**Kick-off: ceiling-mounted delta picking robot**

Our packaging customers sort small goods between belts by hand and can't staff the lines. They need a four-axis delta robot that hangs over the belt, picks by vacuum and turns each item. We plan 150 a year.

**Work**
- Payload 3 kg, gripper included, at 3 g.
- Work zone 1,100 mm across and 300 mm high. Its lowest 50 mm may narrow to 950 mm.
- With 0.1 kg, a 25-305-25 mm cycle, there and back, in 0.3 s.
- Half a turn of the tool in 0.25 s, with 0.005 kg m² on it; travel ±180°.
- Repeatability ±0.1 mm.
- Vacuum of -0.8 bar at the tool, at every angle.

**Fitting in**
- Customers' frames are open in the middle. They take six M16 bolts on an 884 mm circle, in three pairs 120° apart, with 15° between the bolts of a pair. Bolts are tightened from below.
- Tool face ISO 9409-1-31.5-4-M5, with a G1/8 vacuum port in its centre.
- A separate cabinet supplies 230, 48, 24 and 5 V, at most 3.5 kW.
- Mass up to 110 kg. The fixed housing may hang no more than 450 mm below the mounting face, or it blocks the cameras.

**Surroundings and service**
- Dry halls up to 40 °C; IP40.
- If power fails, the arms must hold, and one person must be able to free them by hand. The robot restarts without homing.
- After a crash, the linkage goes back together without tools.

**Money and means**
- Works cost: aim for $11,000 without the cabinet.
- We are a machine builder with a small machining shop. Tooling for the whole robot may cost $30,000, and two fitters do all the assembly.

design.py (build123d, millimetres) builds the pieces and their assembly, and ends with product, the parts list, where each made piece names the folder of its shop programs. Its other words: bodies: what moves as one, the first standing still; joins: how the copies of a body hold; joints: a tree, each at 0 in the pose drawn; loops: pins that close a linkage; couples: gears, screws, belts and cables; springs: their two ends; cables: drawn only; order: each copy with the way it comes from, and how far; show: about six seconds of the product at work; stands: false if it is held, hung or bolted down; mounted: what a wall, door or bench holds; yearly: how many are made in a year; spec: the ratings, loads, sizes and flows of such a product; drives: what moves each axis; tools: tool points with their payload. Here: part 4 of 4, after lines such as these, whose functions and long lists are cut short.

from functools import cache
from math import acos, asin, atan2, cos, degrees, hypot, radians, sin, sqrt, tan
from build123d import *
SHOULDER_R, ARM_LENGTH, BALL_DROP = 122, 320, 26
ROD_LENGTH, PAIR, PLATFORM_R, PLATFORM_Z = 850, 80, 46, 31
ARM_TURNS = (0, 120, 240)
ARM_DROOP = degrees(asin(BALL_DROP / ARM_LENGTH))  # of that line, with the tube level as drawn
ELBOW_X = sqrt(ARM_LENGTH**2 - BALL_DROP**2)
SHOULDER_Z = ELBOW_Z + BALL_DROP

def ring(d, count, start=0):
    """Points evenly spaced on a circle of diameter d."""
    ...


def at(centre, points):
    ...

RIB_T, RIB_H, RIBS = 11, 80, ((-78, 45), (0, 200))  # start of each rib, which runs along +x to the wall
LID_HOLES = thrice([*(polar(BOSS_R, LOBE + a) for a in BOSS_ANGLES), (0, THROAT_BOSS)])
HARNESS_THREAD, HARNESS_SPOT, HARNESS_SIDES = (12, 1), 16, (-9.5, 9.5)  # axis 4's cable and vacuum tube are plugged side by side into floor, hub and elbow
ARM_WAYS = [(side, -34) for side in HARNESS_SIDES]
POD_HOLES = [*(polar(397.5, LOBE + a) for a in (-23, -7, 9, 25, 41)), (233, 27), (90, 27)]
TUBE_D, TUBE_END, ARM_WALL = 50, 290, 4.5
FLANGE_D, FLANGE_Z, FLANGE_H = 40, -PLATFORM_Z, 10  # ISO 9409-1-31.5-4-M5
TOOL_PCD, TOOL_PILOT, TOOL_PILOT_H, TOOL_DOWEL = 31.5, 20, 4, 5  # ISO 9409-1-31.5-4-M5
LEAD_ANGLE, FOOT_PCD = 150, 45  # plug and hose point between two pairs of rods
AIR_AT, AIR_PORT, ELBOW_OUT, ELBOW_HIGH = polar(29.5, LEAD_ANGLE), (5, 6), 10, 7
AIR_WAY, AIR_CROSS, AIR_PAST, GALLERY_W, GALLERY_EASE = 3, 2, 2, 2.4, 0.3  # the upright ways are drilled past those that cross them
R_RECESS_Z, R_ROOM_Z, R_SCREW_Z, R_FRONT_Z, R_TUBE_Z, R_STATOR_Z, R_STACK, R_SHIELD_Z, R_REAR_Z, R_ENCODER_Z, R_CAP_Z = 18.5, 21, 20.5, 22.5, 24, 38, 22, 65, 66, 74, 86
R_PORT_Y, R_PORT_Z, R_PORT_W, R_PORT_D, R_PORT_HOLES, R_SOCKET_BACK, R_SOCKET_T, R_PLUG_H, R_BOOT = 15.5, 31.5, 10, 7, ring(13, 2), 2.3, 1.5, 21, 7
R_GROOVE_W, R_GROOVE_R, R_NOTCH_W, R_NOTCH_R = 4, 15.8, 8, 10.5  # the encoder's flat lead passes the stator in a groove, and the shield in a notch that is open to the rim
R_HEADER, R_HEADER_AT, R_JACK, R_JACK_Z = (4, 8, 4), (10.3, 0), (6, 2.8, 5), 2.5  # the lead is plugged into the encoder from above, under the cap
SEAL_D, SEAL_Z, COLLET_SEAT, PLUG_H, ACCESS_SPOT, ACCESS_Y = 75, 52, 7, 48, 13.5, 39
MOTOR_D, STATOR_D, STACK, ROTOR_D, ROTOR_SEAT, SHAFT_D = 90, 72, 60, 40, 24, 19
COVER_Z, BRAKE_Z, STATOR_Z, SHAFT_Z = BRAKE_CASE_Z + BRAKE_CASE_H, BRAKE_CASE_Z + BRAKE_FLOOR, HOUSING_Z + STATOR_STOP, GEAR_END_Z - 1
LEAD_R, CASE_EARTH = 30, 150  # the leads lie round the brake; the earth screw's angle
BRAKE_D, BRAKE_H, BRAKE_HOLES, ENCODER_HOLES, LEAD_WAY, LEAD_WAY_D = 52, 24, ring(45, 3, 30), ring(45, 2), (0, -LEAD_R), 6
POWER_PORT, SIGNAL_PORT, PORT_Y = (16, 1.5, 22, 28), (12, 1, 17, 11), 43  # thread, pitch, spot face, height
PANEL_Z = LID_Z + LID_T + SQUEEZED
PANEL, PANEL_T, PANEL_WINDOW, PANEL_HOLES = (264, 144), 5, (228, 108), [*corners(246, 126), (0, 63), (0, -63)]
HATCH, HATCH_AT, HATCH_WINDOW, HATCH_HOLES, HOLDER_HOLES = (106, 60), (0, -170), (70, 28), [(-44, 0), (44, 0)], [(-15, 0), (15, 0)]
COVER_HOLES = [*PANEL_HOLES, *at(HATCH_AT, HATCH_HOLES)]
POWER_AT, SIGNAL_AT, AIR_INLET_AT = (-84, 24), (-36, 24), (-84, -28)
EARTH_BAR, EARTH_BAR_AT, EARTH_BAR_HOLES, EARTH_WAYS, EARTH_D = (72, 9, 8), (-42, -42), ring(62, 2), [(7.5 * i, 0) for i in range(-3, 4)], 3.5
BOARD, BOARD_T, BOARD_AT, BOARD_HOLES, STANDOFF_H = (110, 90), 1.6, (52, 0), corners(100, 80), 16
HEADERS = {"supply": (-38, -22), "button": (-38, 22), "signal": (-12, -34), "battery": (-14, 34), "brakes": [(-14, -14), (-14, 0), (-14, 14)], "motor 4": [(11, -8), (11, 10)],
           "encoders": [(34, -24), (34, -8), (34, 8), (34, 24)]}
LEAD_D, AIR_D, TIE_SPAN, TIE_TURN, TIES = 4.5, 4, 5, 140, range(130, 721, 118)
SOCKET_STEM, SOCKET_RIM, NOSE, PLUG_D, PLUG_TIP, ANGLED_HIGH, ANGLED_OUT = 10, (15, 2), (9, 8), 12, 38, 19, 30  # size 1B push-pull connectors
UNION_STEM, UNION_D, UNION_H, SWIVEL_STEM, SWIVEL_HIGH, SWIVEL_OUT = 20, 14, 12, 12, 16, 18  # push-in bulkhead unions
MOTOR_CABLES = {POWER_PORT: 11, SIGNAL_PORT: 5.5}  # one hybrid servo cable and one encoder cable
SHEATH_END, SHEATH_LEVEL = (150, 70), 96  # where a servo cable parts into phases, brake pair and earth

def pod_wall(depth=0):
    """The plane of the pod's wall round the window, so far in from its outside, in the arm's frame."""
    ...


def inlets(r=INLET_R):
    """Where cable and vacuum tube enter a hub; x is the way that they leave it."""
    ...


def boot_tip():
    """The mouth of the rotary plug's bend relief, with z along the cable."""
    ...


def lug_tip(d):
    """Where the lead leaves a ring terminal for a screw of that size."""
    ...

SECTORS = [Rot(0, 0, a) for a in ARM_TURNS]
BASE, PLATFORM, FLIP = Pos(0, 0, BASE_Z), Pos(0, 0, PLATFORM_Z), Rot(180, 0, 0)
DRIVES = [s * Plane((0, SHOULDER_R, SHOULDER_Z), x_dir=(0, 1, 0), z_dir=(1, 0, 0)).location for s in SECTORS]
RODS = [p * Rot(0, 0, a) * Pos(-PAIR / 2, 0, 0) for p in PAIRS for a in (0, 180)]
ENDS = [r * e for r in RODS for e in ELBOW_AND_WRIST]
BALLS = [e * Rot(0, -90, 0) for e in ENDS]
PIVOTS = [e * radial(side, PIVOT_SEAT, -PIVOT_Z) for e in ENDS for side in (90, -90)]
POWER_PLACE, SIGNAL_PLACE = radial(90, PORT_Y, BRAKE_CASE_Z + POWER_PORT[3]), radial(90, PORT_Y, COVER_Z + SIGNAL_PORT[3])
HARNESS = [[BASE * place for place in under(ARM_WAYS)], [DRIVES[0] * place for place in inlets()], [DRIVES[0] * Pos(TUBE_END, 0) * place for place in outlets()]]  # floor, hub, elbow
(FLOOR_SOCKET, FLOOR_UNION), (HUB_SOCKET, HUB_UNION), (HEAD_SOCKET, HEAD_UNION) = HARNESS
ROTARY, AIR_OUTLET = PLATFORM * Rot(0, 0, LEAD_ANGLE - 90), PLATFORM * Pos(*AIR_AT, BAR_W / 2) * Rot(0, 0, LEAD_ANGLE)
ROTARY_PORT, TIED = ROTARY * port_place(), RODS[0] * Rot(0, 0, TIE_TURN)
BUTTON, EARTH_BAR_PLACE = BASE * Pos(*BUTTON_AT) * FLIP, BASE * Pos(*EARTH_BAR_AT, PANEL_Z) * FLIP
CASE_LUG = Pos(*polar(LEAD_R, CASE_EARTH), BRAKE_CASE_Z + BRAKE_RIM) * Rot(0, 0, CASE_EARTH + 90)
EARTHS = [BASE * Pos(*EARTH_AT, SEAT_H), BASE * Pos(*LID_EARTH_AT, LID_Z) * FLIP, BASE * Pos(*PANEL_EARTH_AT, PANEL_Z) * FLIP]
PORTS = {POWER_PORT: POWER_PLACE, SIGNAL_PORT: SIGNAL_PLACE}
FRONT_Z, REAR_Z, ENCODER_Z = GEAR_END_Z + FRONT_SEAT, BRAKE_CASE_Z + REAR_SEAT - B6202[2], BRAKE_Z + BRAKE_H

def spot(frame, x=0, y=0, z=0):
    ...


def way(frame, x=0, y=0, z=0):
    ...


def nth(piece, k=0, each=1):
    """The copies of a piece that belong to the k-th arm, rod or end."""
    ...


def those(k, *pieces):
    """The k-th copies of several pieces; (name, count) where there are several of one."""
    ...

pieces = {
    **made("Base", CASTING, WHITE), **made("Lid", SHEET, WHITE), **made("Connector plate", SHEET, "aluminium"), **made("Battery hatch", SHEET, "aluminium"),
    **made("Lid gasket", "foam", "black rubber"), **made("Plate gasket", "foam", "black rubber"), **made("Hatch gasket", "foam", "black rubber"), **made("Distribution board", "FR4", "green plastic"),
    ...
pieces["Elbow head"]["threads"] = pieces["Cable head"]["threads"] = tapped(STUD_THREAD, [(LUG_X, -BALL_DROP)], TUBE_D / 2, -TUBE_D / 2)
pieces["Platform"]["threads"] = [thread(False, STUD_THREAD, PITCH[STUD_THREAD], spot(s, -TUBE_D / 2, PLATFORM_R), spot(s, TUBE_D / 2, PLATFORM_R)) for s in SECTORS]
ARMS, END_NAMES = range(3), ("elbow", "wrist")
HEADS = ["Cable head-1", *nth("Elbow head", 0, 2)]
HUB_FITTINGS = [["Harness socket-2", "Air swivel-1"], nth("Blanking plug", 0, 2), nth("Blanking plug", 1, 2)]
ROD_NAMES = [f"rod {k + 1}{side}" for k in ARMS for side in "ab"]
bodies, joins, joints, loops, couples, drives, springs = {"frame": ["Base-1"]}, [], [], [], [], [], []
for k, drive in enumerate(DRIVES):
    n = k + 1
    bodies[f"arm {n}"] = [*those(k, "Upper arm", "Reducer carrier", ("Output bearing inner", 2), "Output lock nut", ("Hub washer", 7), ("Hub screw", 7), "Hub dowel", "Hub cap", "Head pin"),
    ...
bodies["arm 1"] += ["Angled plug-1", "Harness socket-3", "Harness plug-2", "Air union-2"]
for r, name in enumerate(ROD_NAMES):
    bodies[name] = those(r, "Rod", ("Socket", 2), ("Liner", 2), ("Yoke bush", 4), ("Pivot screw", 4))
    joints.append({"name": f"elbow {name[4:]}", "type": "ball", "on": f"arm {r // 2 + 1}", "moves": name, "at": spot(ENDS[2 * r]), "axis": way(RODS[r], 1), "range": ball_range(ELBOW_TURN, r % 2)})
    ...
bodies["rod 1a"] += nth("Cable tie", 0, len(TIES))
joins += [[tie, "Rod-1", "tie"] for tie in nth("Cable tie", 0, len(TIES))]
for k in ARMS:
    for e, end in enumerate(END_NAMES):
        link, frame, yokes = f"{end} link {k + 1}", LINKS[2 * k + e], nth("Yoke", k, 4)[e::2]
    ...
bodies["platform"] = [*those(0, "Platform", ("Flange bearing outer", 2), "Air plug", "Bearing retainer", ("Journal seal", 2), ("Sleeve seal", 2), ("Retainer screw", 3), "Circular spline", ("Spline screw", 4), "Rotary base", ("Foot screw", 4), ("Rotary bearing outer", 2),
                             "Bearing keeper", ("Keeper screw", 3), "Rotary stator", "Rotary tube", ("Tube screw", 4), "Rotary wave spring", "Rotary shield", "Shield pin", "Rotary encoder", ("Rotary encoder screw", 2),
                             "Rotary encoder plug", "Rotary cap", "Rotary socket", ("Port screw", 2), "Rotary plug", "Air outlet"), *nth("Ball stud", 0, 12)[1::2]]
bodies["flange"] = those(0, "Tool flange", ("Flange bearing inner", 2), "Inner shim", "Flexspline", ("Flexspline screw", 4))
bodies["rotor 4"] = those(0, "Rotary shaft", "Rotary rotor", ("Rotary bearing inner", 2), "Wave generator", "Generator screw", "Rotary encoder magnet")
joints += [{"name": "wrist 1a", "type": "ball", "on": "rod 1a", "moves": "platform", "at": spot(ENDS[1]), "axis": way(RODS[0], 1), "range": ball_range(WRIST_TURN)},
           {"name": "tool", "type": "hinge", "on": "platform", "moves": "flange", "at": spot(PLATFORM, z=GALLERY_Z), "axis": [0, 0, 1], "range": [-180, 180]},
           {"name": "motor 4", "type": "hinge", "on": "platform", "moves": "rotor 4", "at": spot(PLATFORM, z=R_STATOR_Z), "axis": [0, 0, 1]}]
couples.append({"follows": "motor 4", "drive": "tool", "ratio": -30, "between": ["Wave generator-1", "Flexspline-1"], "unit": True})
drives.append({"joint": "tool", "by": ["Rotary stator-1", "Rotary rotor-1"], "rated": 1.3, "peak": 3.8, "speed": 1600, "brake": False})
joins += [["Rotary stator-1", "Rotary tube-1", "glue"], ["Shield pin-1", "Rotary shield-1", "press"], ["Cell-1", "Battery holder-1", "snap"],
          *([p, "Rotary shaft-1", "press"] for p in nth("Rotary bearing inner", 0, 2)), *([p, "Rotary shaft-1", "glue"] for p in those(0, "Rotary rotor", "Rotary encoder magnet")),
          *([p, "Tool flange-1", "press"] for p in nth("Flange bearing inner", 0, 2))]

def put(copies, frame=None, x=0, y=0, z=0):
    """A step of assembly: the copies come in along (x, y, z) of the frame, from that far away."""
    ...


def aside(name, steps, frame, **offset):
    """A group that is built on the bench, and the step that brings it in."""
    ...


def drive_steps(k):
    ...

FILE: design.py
def arm_steps(k):
    d, one = DRIVES[k], lambda *names: those(k, *names)
    left, right = nth("Ball stud", k, 4)[::2]
    arm = [put(one("Upper arm")), put(one("Hub dowel"), d, z=14), put(HEADS[k], d, x=28), put(one("Head pin"), d, y=12), put(left, d, z=-20), put(right, d, z=20)]
    if k == 0:
        arm += [put("Harness socket-3", HEAD_SOCKET, z=14), put("Air union-2", HEAD_UNION, z=24)]
    return [*aside(f"arm {k + 1}", arm, d, z=-20), put(one(("Hub washer", 7)), d, z=-58), put(one(("Hub screw", 7)), d, z=-88), put(HUB_FITTINGS[k], d * inlets()[0], z=16), put(one("Hub cap"), d, z=-10)]


def shoulder_steps(k):
    """Drive, window plate and arm go together on the bench, where a straight driver reaches the hub screws, and are raised into the saddle as one."""
    d, one = DRIVES[k], lambda *names: those(k, *names)
    window = [put(one("Window plate")), put(one("Window gasket"), d * pod_wall().location, z=-10)]
    shoulder = [put(one("Drive bracket")), put(one("Bracket dowel", "Bracket diamond pin"), d, y=16), *drive_steps(k), *aside(f"window {k + 1}", window, d, z=-14), put(one(("Window screw", 4)), d, z=-20), *arm_steps(k)]
    return [put(one("Motor saddle"), d, y=-10), put(one(("Saddle screw", 4)), d, y=-28), put(one("Gap pad"), d, y=-26),
            *aside(f"shoulder {k + 1}", shoulder, d, y=-230), put(one(("Bracket washer", 4)), d, y=10), put(one(("Bracket screw", 4)), d, y=48), put(one("Floor grommet"), d, y=16)]


def rod_steps(r):
    steps = [put(nth("Rod", r))]
    for end in (2 * r, 2 * r + 1):
        steps += [put(nth("Socket", end), ENDS[end], z=30), put(nth("Liner", end), ENDS[end], x=15), put(nth("Yoke", end), ENDS[end], x=16)]
        steps += [put(nth(piece, pivot), PIVOTS[pivot], z=12) for pivot in (2 * end, 2 * end + 1) for piece in ("Yoke bush", "Pivot screw")]
    return aside(ROD_NAMES[r], steps, RODS[r], x=-35)


def bearing(name, i):
    return those(i, f"{name} bearing inner", f"{name} bearing outer")


# The socket comes with its leads: the flat one passes the port with its plug and lies in its groove before the stator is glued in, and the shield's notch slides over it
def rotary_steps():
    p, one = PLATFORM, lambda *names: those(0, *names)
    rotor = [put("Rotary shaft-1"), put(bearing("Rotary", 0), p, z=-18), put("Bearing keeper-1", p, z=56), put("Rotary rotor-1", p, z=45), put(bearing("Rotary", 1), p, z=18)]
    tube = [put("Rotary tube-1"), put("Rotary socket-1", ROTARY_PORT, z=8), put(one(("Port screw", 2)), ROTARY_PORT, z=12), put("Rotary stator-1", p, z=55)]
    shield = [put("Rotary shield-1"), put("Shield pin-1", ROTARY, x=-8)]
    return [put("Rotary base-1"), *aside("rotor 4", rotor, p, z=20), put(one(("Keeper screw", 3)), p, z=60), *aside("rotary tube", tube, p, z=60), put(one(("Tube screw", 4)), p, z=-20),
            put("Rotary wave spring-1", p, z=18), *aside("rotary shield", shield, p, z=24), put("Rotary encoder magnet-1", p, z=14), put("Rotary encoder-1", p, z=15), put(one(("Rotary encoder screw", 2)), p, z=18),
            put("Rotary encoder plug-1", p, z=12), put("Rotary cap-1", p, z=14), put("Wave generator-1", p, z=-12), put("Generator screw-1", p, z=-10)]


def platform_steps():
    p, one = PLATFORM, lambda *names: those(0, *names)
    retainer = [put("Bearing retainer-1"), put("Journal seal-1", p, z=-10), put("Journal seal-2", p, z=10), put("Sleeve seal-1", p, z=16), put("Sleeve seal-2", p, z=10)]
    flange = [put("Tool flange-1"), put(bearing("Flange", 0), p, z=25)]
    return [put("Platform-1"), put("Air plug-1", AIR_OUTLET, x=6), *(put(f"Ball stud-{end + 1}", BALLS[end], z=20) for end in range(1, 12, 2)),
            *aside("retainer", retainer, p, z=-20), put(one(("Retainer screw", 3)), p, z=-14), *aside("tool flange", flange, p, z=-25), put(bearing("Flange", 1), p, z=18), put("Inner shim-1", p, z=12),
            put("Flexspline-1", p, z=12), put(one(("Flexspline screw", 4)), p, z=22), put("Circular spline-1", p, z=10), put(one(("Spline screw", 4)), p, z=14), put("Air outlet-1", p, z=8),
            *aside("rotary motor", rotary_steps(), p, z=15), put(one(("Foot screw", 4)), p, z=20), put("Rotary plug-1", ROTARY_PORT, z=6)]


def earth_steps(i):
    return [put(nth("Earth lug", i), EARTHS[i], z=5), put(nth("Earth screw", i), EARTHS[i], z=15)]


spacers = nth("Gasket spacer", 0, len(LID_HOLES) + len(COVER_HOLES))
panel = [put("Connector plate-1"), put(those(0, "Power connector", "Signal connector", "Air inlet"), BASE, z=24), put("Earth bar-1", BASE, z=-12), put(nth("Earth bar screw", 0, 2), BASE, z=-14), put(nth("Standoff", 0, 4), BASE, z=-6),
         put("Distribution board-1", BASE, z=-6), put(nth("Board screw", 0, 4), BASE, z=-10), *earth_steps(2)]
hatch = [put("Battery hatch-1"), put("Battery holder-1", BASE, z=-5), put(nth("Holder screw", 0, 2), BASE, z=-20), put("Cell-1", BASE, z=-15)]
order = [put("Base-1"), put(those(0, "Harness socket", "Air union", "Release button"), BASE, z=-24), *earth_steps(0),
         *(step for k in ARMS for step in shoulder_steps(k)), *rod_steps(0), *aside("platform", platform_steps(), RODS[0], x=35), *(step for r in range(1, 6) for step in rod_steps(r)),
         {"put": nth("Spring", 0, 6), "in_place": "opened"}, {"put": nth("Cable tie", 0, len(TIES)), "in_place": "tied"},
         put("Harness plug-1", FLOOR_SOCKET, z=12), put("Angled plug-1", HUB_SOCKET, z=30), put("Harness plug-2", HEAD_SOCKET, z=12),
         put("Lid gasket-1", BASE, z=12), put(spacers[:len(LID_HOLES)], BASE, z=12), *aside("lid", [put("Lid-1"), *earth_steps(1)], BASE, z=22), put(nth("Lid screw", 0, len(LID_HOLES)), BASE, z=20),
         put(["Plate gasket-1", "Hatch gasket-1"], BASE, z=5), put(spacers[len(LID_HOLES):], BASE, z=5),
         *aside("connector plate", panel, BASE, z=40), *aside("battery hatch", hatch, BASE, z=22), put(nth("Plate screw", 0, len(COVER_HOLES)), BASE, z=16),
         *(step for k in ARMS for step in (put(nth("Pod cover", k), BASE, z=-210), put(nth("Pod screw", k, len(POD_HOLES)), BASE, z=-15)))]


def shoulder_angles(x, y, z):
    """The three shoulders, measured from level, that put the platform's centre at (x, y, z)."""
    angles = {}
    for k, turn in enumerate(ARM_TURNS):
        across, out, low = Vector(x, y, SHOULDER_Z - z).rotate(Axis.Z, -turn)
        out += PLATFORM_R - SHOULDER_R
        span = hypot(out, low)
        reach = acos((ARM_LENGTH**2 + span**2 + across**2 - ROD_LENGTH**2) / (2 * ARM_LENGTH * span))
        angles[f"shoulder {k + 1}"] = round(degrees(atan2(low, out) - reach) - ARM_DROOP, 1)
    return angles


def go(x, y, lift, turn, seconds):
    return {"move": {**shoulder_angles(x, y, PLATFORM_Z + lift), "tool": turn}, "seconds": seconds}


def pick(x, y, turn):
    return [go(x, y, 90, turn, 0.7), go(x, y, 5, turn, 0.3), go(x, y, 90, turn, 0.3)]


# The workspace is 1,100 across and 300 high; as is usual for a delta, its lowest 50 narrow, to 950. In it a rod carries 650 N at most, and buckles at 1,450 N.
# Weight and payload ask 20 N m of a shoulder; 3 kg at 3 g ask 148 N m, and 0.1 kg at 10 g ask 234 N m, of which the rotor takes its share and the reducer 172 at most.
# The reducers' 1 arcmin is 0.25 of lost motion at the tool in the centre, and 0.37 at the rim.
# At its rated point a drive loses 157 W; through saddle, bracket and base its case rises 63 K, and 42 K in a picking cycle.
# Supply rails, all from the control cabinet (left out), which holds their fuses and current limits. Its two-channel stop circuit lets the amplifiers
# halt the arms, then cuts them and the brake line; if the mains fail, the amplifiers short the windings. The board's 40 V clamps let the brakes close at once.
#   motors 1 to 3   230 V three-phase from amplifiers 1 to 3, 5.5 A (limited to 14.7 A peak): power connector, hybrid servo cable 4 G 1.5 + 2 x 0.5, power plug, stator
#   motor 4         48 V three-phase from amplifier 4, 1.5 A (4.5 A peak): power connector, board J12, J13, harness 3 x 0.25 + 5 x 0.08 through arm 1 and along rod 1a, rotary plug, stator
#   brakes 1 to 3   24 V, 0.3 A each, from the brake relay or, through fuse F1, the release button: power connector, board J1, J2 to J4, the servo cable's pair, power plug, coil
#   encoders 1 to 4 5 V, 0.1 A each, and RS-485 to the amplifiers' inputs: signal connector, board J10, J6 to J9, cable 5 x 0.14 and encoder plug, or harness and rotary plug, encoder
#   thermistors     in windings 1 to 3, each read by its encoder; the amplifier slows and then stops a motor that runs hot
#   encoder back-up 3.6 V, 0.2 mA, from the cell, behind a resistor and a diode: board J11, then with the encoder cables
#   earth           power connector, one 2.5 mm2 lead to the earth bar; from there a lead each to base, lid and connector plate, and each servo cable's earth core through its power plug to the lug in that motor's case
def point(body, frame, place, heading):
    return [body, spot(frame, *place), way(frame, *heading)]


def cable(d, *through, finish="black rubber"):
    return {"d": d, "finish": finish, "through": list(through)}


def across_base(start, end, level, bend=30):
    """From a terminal under the connector plate, along a level above the ribs, to a point that it reaches going down or up."""
    run = (Vector(end[:2]) - Vector(start[:2])).normalized()
    along = [Vector(*start[:2], level) + run * bend, Vector(*end[:2], level) - run * bend]
    middle = along if (along[1] - along[0]).dot(run) > 10 else [(along[0] + along[1]) / 2]
    return [point("frame", BASE, start, (0, 0, -1)), *(point("frame", BASE, p, run) for p in middle), point("frame", BASE, end, (0, 0, 1 if end[2] > level else -1))]


def header(place):
    return (BOARD_AT[0] + place[0], BOARD_AT[1] - place[1], PANEL_Z - STANDOFF_H - BOARD_T - 7)


def to_plug(k, port):
    """Down through the floor grommet, into a motor's plug."""
    return [point("frame", DRIVES[k] * PORTS[port], (0, 0, PLUG_H + high), (0, 0, -1)) for high in (45, 0)]


def above_plug(k, port):
    return (*spot(DRIVES[k] * PORTS[port])[:2], RIB_H - 25)


def sheath(k):
    """The end of a servo cable's sheath, with x along the cable."""
    start, plug = BASE * SECTORS[k] * Pos(*SHEATH_END, SHEATH_LEVEL), Vector(above_plug(k, POWER_PORT)[:2])
    return Plane(start.position, x_dir=plug - Vector(tuple(start.position)[:2]), z_dir=(0, 0, 1)).location


def servo_cable(k):
    return cable(MOTOR_CABLES[POWER_PORT], point("frame", sheath(k), (0, 0, 0), (1, 0, 0)), *across_base(spot(sheath(k)), above_plug(k, POWER_PORT), SHEATH_LEVEL, 41)[-2:], *to_plug(k, POWER_PORT), finish="orange rubber")


def to_sheath(start, level, k, beside):
    """A tail of a servo cable, from its terminal."""
    return [*across_base(start, spot(sheath(k), -40), level, 28)[:2], point("frame", sheath(k), (0, *beside), (1, 0, 0))]


def harness(i, d, tip, leaves, stems, on_rod, end):
    """The cable (i = 0) or the vacuum tube (1) of axis 4, in three lengths. tip and leaves: where it leaves its straight and its angled fitting; stems: how deep these reach."""
    (floor, hub, head), side, arm = (ports[i] for ports in HARNESS), HARNESS_SIDES[i], DRIVES[0]
    shoulder = [point("frame", floor, (0, 0, tip), (0, 0, 1)), *(point("frame", BASE, (side, *p), (0, *heading)) for p, heading in SHOULDER_LOOP), point("arm 1", hub, leaves, (-1, 0, 0))]
    inside = [point("arm 1", hub, (0, 0, -stems[1]), (0, 0, -1)), point("arm 1", arm, (20, 8, side), (1, -0.1, 0)), point("arm 1", arm, (TUBE_END / 2, 0, side), (1, 0, 0)), point("arm 1", head, (0, 0, -stems[0]), (0, 0, 1))]
    forearm = [point("arm 1", head, (0, 0, tip), (0, 0, 1)), point("arm 1", arm, (ELBOW_X + 98, -40, side / 2 - 12), (0, -1, -0.15)),
               *(point("rod 1a", RODS[0] * Pos(i * (LEAD_D + 0.5), 0), *p) for p in ELBOW_LOOP), *(point("rod 1a", TIED, (*on_rod, -z), (0, 0, -1)) for z in TIES),
               *(point("platform", PLATFORM * Rot(0, 0, LEAD_ANGLE), *p) for p in WRIST_LOOPS[i]), end]
    return [cable(d, *through, finish="black plastic" if i else "black rubber") for through in (shoulder, inside, forearm)]


def around(body, frame, *places):
    """Points about the frame's axis: angle, radius, height, and the heading as (outward, round, up)."""
    return [point(body, frame * Rot(0, 0, angle), (r, 0, z), heading) for angle, r, z, heading in places]

def motor_leads(d):
    """Inside a shoulder motor: the sleeved phases, brake, earth and encoder to their sockets, and the thermistor to the encoder."""
    power, signal, back, winding = POWER_PLACE.position.Z, SIGNAL_PLACE.position.Z, PORT_Y - 8, STATOR_Z + STACK + 6
    up, out, left, right = (0, 0, 1), (1, 0, 0), (0, 1, 0), (0, -1, 0)
    return [cable(2.5, *around("frame", d, (-88, LEAD_R, winding, up), (-88, LEAD_R, BRAKE_Z + 1, up), *((a, LEAD_R - 1, power, left) for a in (-62, -25, 15, 55)), (88, back, power, (1, 1, 0)))),
            cable(1.5, *around("frame", d, (200, BRAKE_D / 2, power + 7, (1, -1, 0)), *((a, LEAD_R, power + 7, right) for a in (175, 140)), (92, back, power + 3, (1, -1, 0)))),
            cable(2, point("frame", d * CASE_LUG, lug_tip(3), (-1, 0, 1)), *around("frame", d, (117, LEAD_R, power + 2, right), (97, back, power, (1, -1, 0))), finish="yellow rubber"),
            cable(3, *around("frame", d, (245, 18, signal, (1, -2, 0)), *((a, 24, signal, right) for a in (185, 140)), (90, back, signal, (1, -0.4, 0)))),
            cable(1.2, *around("frame", d, (-93, LEAD_R, winding, up), (-93, LEAD_R, ENCODER_Z, up), (-93, 18, signal - 5, (-1, 0, 0))))]


def earth_way(i):
    """The mouth of a way in the earth bar, looking out."""
    return point("frame", EARTH_BAR_PLACE, (EARTH_WAYS[i][0], -EARTH_BAR[1] / 2, EARTH_BAR[2] / 2), (0, -1, 0))


def to_earth(i, end, level):
    return cable(EARTH_D, earth_way(i), *across_base(below_bar(i), end, level, 20), finish="yellow rubber")


def below_bar(i):
    return (EARTH_BAR_AT[0] + EARTH_WAYS[i][0], EARTH_BAR_AT[1] + 22, PANEL_Z - 22)


# The harness is a continuous-flex cable for a radius of 5 d (22.5). Over the workspace its loops bend no tighter than 35 at shoulder and elbow, and 27 at the wrist
SHOULDER_LOOP = [((-50, -96), (-0.25, -1)), ((-34, -150), (1, -0.65)), ((21, -141), (1, 0.85))]  # place (y, z) and heading, under the base
ELBOW_LOOP = [((15, 81, -25), (-0.15, -0.6, -0.8)), ((2, 30, -76), (-0.2, -0.65, -0.7))]  # from the elbow ball of rod 1a
WRIST_LOOPS = [[((100, -45, 58), (0.05, 0.5, -0.85)), ((83, -13, 25), (-0.75, 0.55, -0.3))], [((110, -47, 52), (0.25, 0.55, -0.8)), ((95, -10, 17), (-0.8, 0.5, -0.25))]]  # cable and tube, with x along the rotary plug
POWER_PINS = [(x, y, PANEL_Z + PANEL_T - 16) for x, y in at(POWER_AT, ring(18, 8, 20))]
FLAT_LEAD = [(13.6, R_ENCODER_Z + R_JACK_Z + R_JACK[2]), (13.6, R_ENCODER_Z), (14, R_SHIELD_Z), (R_GROOVE_R - 0.4, R_STATOR_Z + R_STACK), (R_GROOVE_R - 0.4, R_STATOR_Z - 2)]  # radius, height
cables = [
    *(servo_cable(k) for k in ARMS),
    *(cable(5, *to_sheath(POWER_PINS[2 * k], 108, k, (0, -2))) for k in ARMS),
    *(cable(3, *to_sheath(header(HEADERS["brakes"][k]), 114, k, (2, 2.5))) for k in ARMS),
    *(cable(EARTH_D, earth_way(3 + k), *to_sheath(below_bar(3 + k), 120, k, (-2, 2.5)), finish="yellow rubber") for k in ARMS),
    *(cable(MOTOR_CABLES[SIGNAL_PORT], *across_base(header(HEADERS["encoders"][k]), above_plug(k, SIGNAL_PORT), 116, 35), *to_plug(k, SIGNAL_PORT), finish="green rubber") for k in ARMS),
    *(lead for d in DRIVES for lead in motor_leads(d)),
    cable(4, *across_base(POWER_PINS[7], header(HEADERS["supply"]), 122, 25)),
    cable(LEAD_D, *across_base(POWER_PINS[1], header(HEADERS["motor 4"][0]), 110)),
    cable(6, *across_base((*SIGNAL_AT, PANEL_Z + PANEL_T - 16), header(HEADERS["signal"]), 112)),
    cable(3, point("frame", BASE, header(HEADERS["button"]), (0, 0, -1)), point("frame", BUTTON, (0, 0, -19), (0, 0, 1))),
    cable(2.5, *across_base((HATCH_AT[0] + 27, HATCH_AT[1], PANEL_Z - 13), header(HEADERS["battery"]), 128, 22), finish="red rubber"),
    to_earth(0, POWER_PINS[6], 128),
    *(to_earth(i, spot(BASE.inverse() * lug, *lug_tip(4)), level) for i, lug, level in zip((6, 1, 2), EARTHS, (100, 120, 124))),
    *(cable(2.5, *across_base(header(place), (*ARM_WAYS[0], RIB_H - 25), level), point("frame", FLOOR_SOCKET, (0, side, -SOCKET_STEM), (0, 0, 1)))
      for place, level, side in ((HEADERS["motor 4"][1], 110, -1.5), (HEADERS["encoders"][3], 124, 1.5))),
    *harness(0, LEAD_D, PLUG_TIP, (ANGLED_OUT, 0, ANGLED_HIGH), (SOCKET_STEM, SOCKET_STEM), (7.95, 2.2), point("platform", ROTARY_PORT * boot_tip(), (0, 0, 0), (0, 0, -1))),
    cable(1, *around("platform", ROTARY, (150, 10, R_STATOR_Z - 4, (0, -1, -0.5)), (95, R_PORT_Y - R_SOCKET_BACK, R_PORT_Z, (1, -1, 0)))),
    cable(0.5, *around("platform", ROTARY, (0, R_HEADER_AT[0], FLAT_LEAD[0][1], (0, 0, 1)), (0, 12, FLAT_LEAD[0][1] + 1.6, (1, 0, 0)), *((0, r, z, (0, 0, -1)) for r, z in FLAT_LEAD),
                       (0, 12, R_PORT_Z + 1, (-1, 0.3, 0)), (85, R_PORT_Y - R_SOCKET_BACK, R_PORT_Z + 1, (1, 0, 0)))),
    cable(AIR_D, *across_base((*AIR_INLET_AT, PANEL_Z + PANEL_T - 14), (*ARM_WAYS[1], RIB_H - 25), 128), point("frame", FLOOR_UNION, (0, 0, -UNION_STEM), (0, 0, 1)), finish="black plastic"),
    *harness(1, AIR_D, UNION_H, (SWIVEL_OUT, 0, SWIVEL_HIGH), (UNION_STEM, SWIVEL_STEM), (7.7, -2.1), point("platform", AIR_OUTLET, (ELBOW_OUT, 0, ELBOW_HIGH), (-1, 0, 0))),
]

product = {
    "name": "Ceiling-mounted delta picking robot, 3 kg, 1100 mm",
    "yearly": 150,
    "pieces": pieces, "bodies": bodies, "joins": joins, "joints": joints, "loops": loops, "couples": couples, "drives": drives, "springs": springs, "cables": cables, "order": order,
    "tools": [{"on": "Tool flange-1", "at": spot(PLATFORM, z=FLANGE_Z), "payload_kg": 3}],
    "show": [*pick(-400, -160, -100), *pick(400, -160, 100), *pick(-120, 380, -45), *pick(200, -360, 90), go(0, 0, 0, 0, 0.8)],
    "stands": False, "mounted": ["Base-1"],
    "spec": {"grams": 95000, "volts": 230, "watts": 3050, "ip": 40, "mates": [["Tool flange-1", "PCD 31.5"], ["Tool flange-1", "G1/8"]],
             "flows": [{"of": "air", "bar": -0.8, "in": spot(PLATFORM, z=FLANGE_Z + TOOL_PILOT_H + 1), "out": spot(AIR_OUTLET, ELBOW_OUT - 1, 0, ELBOW_HIGH), "bore": AIR_CROSS}]},
}
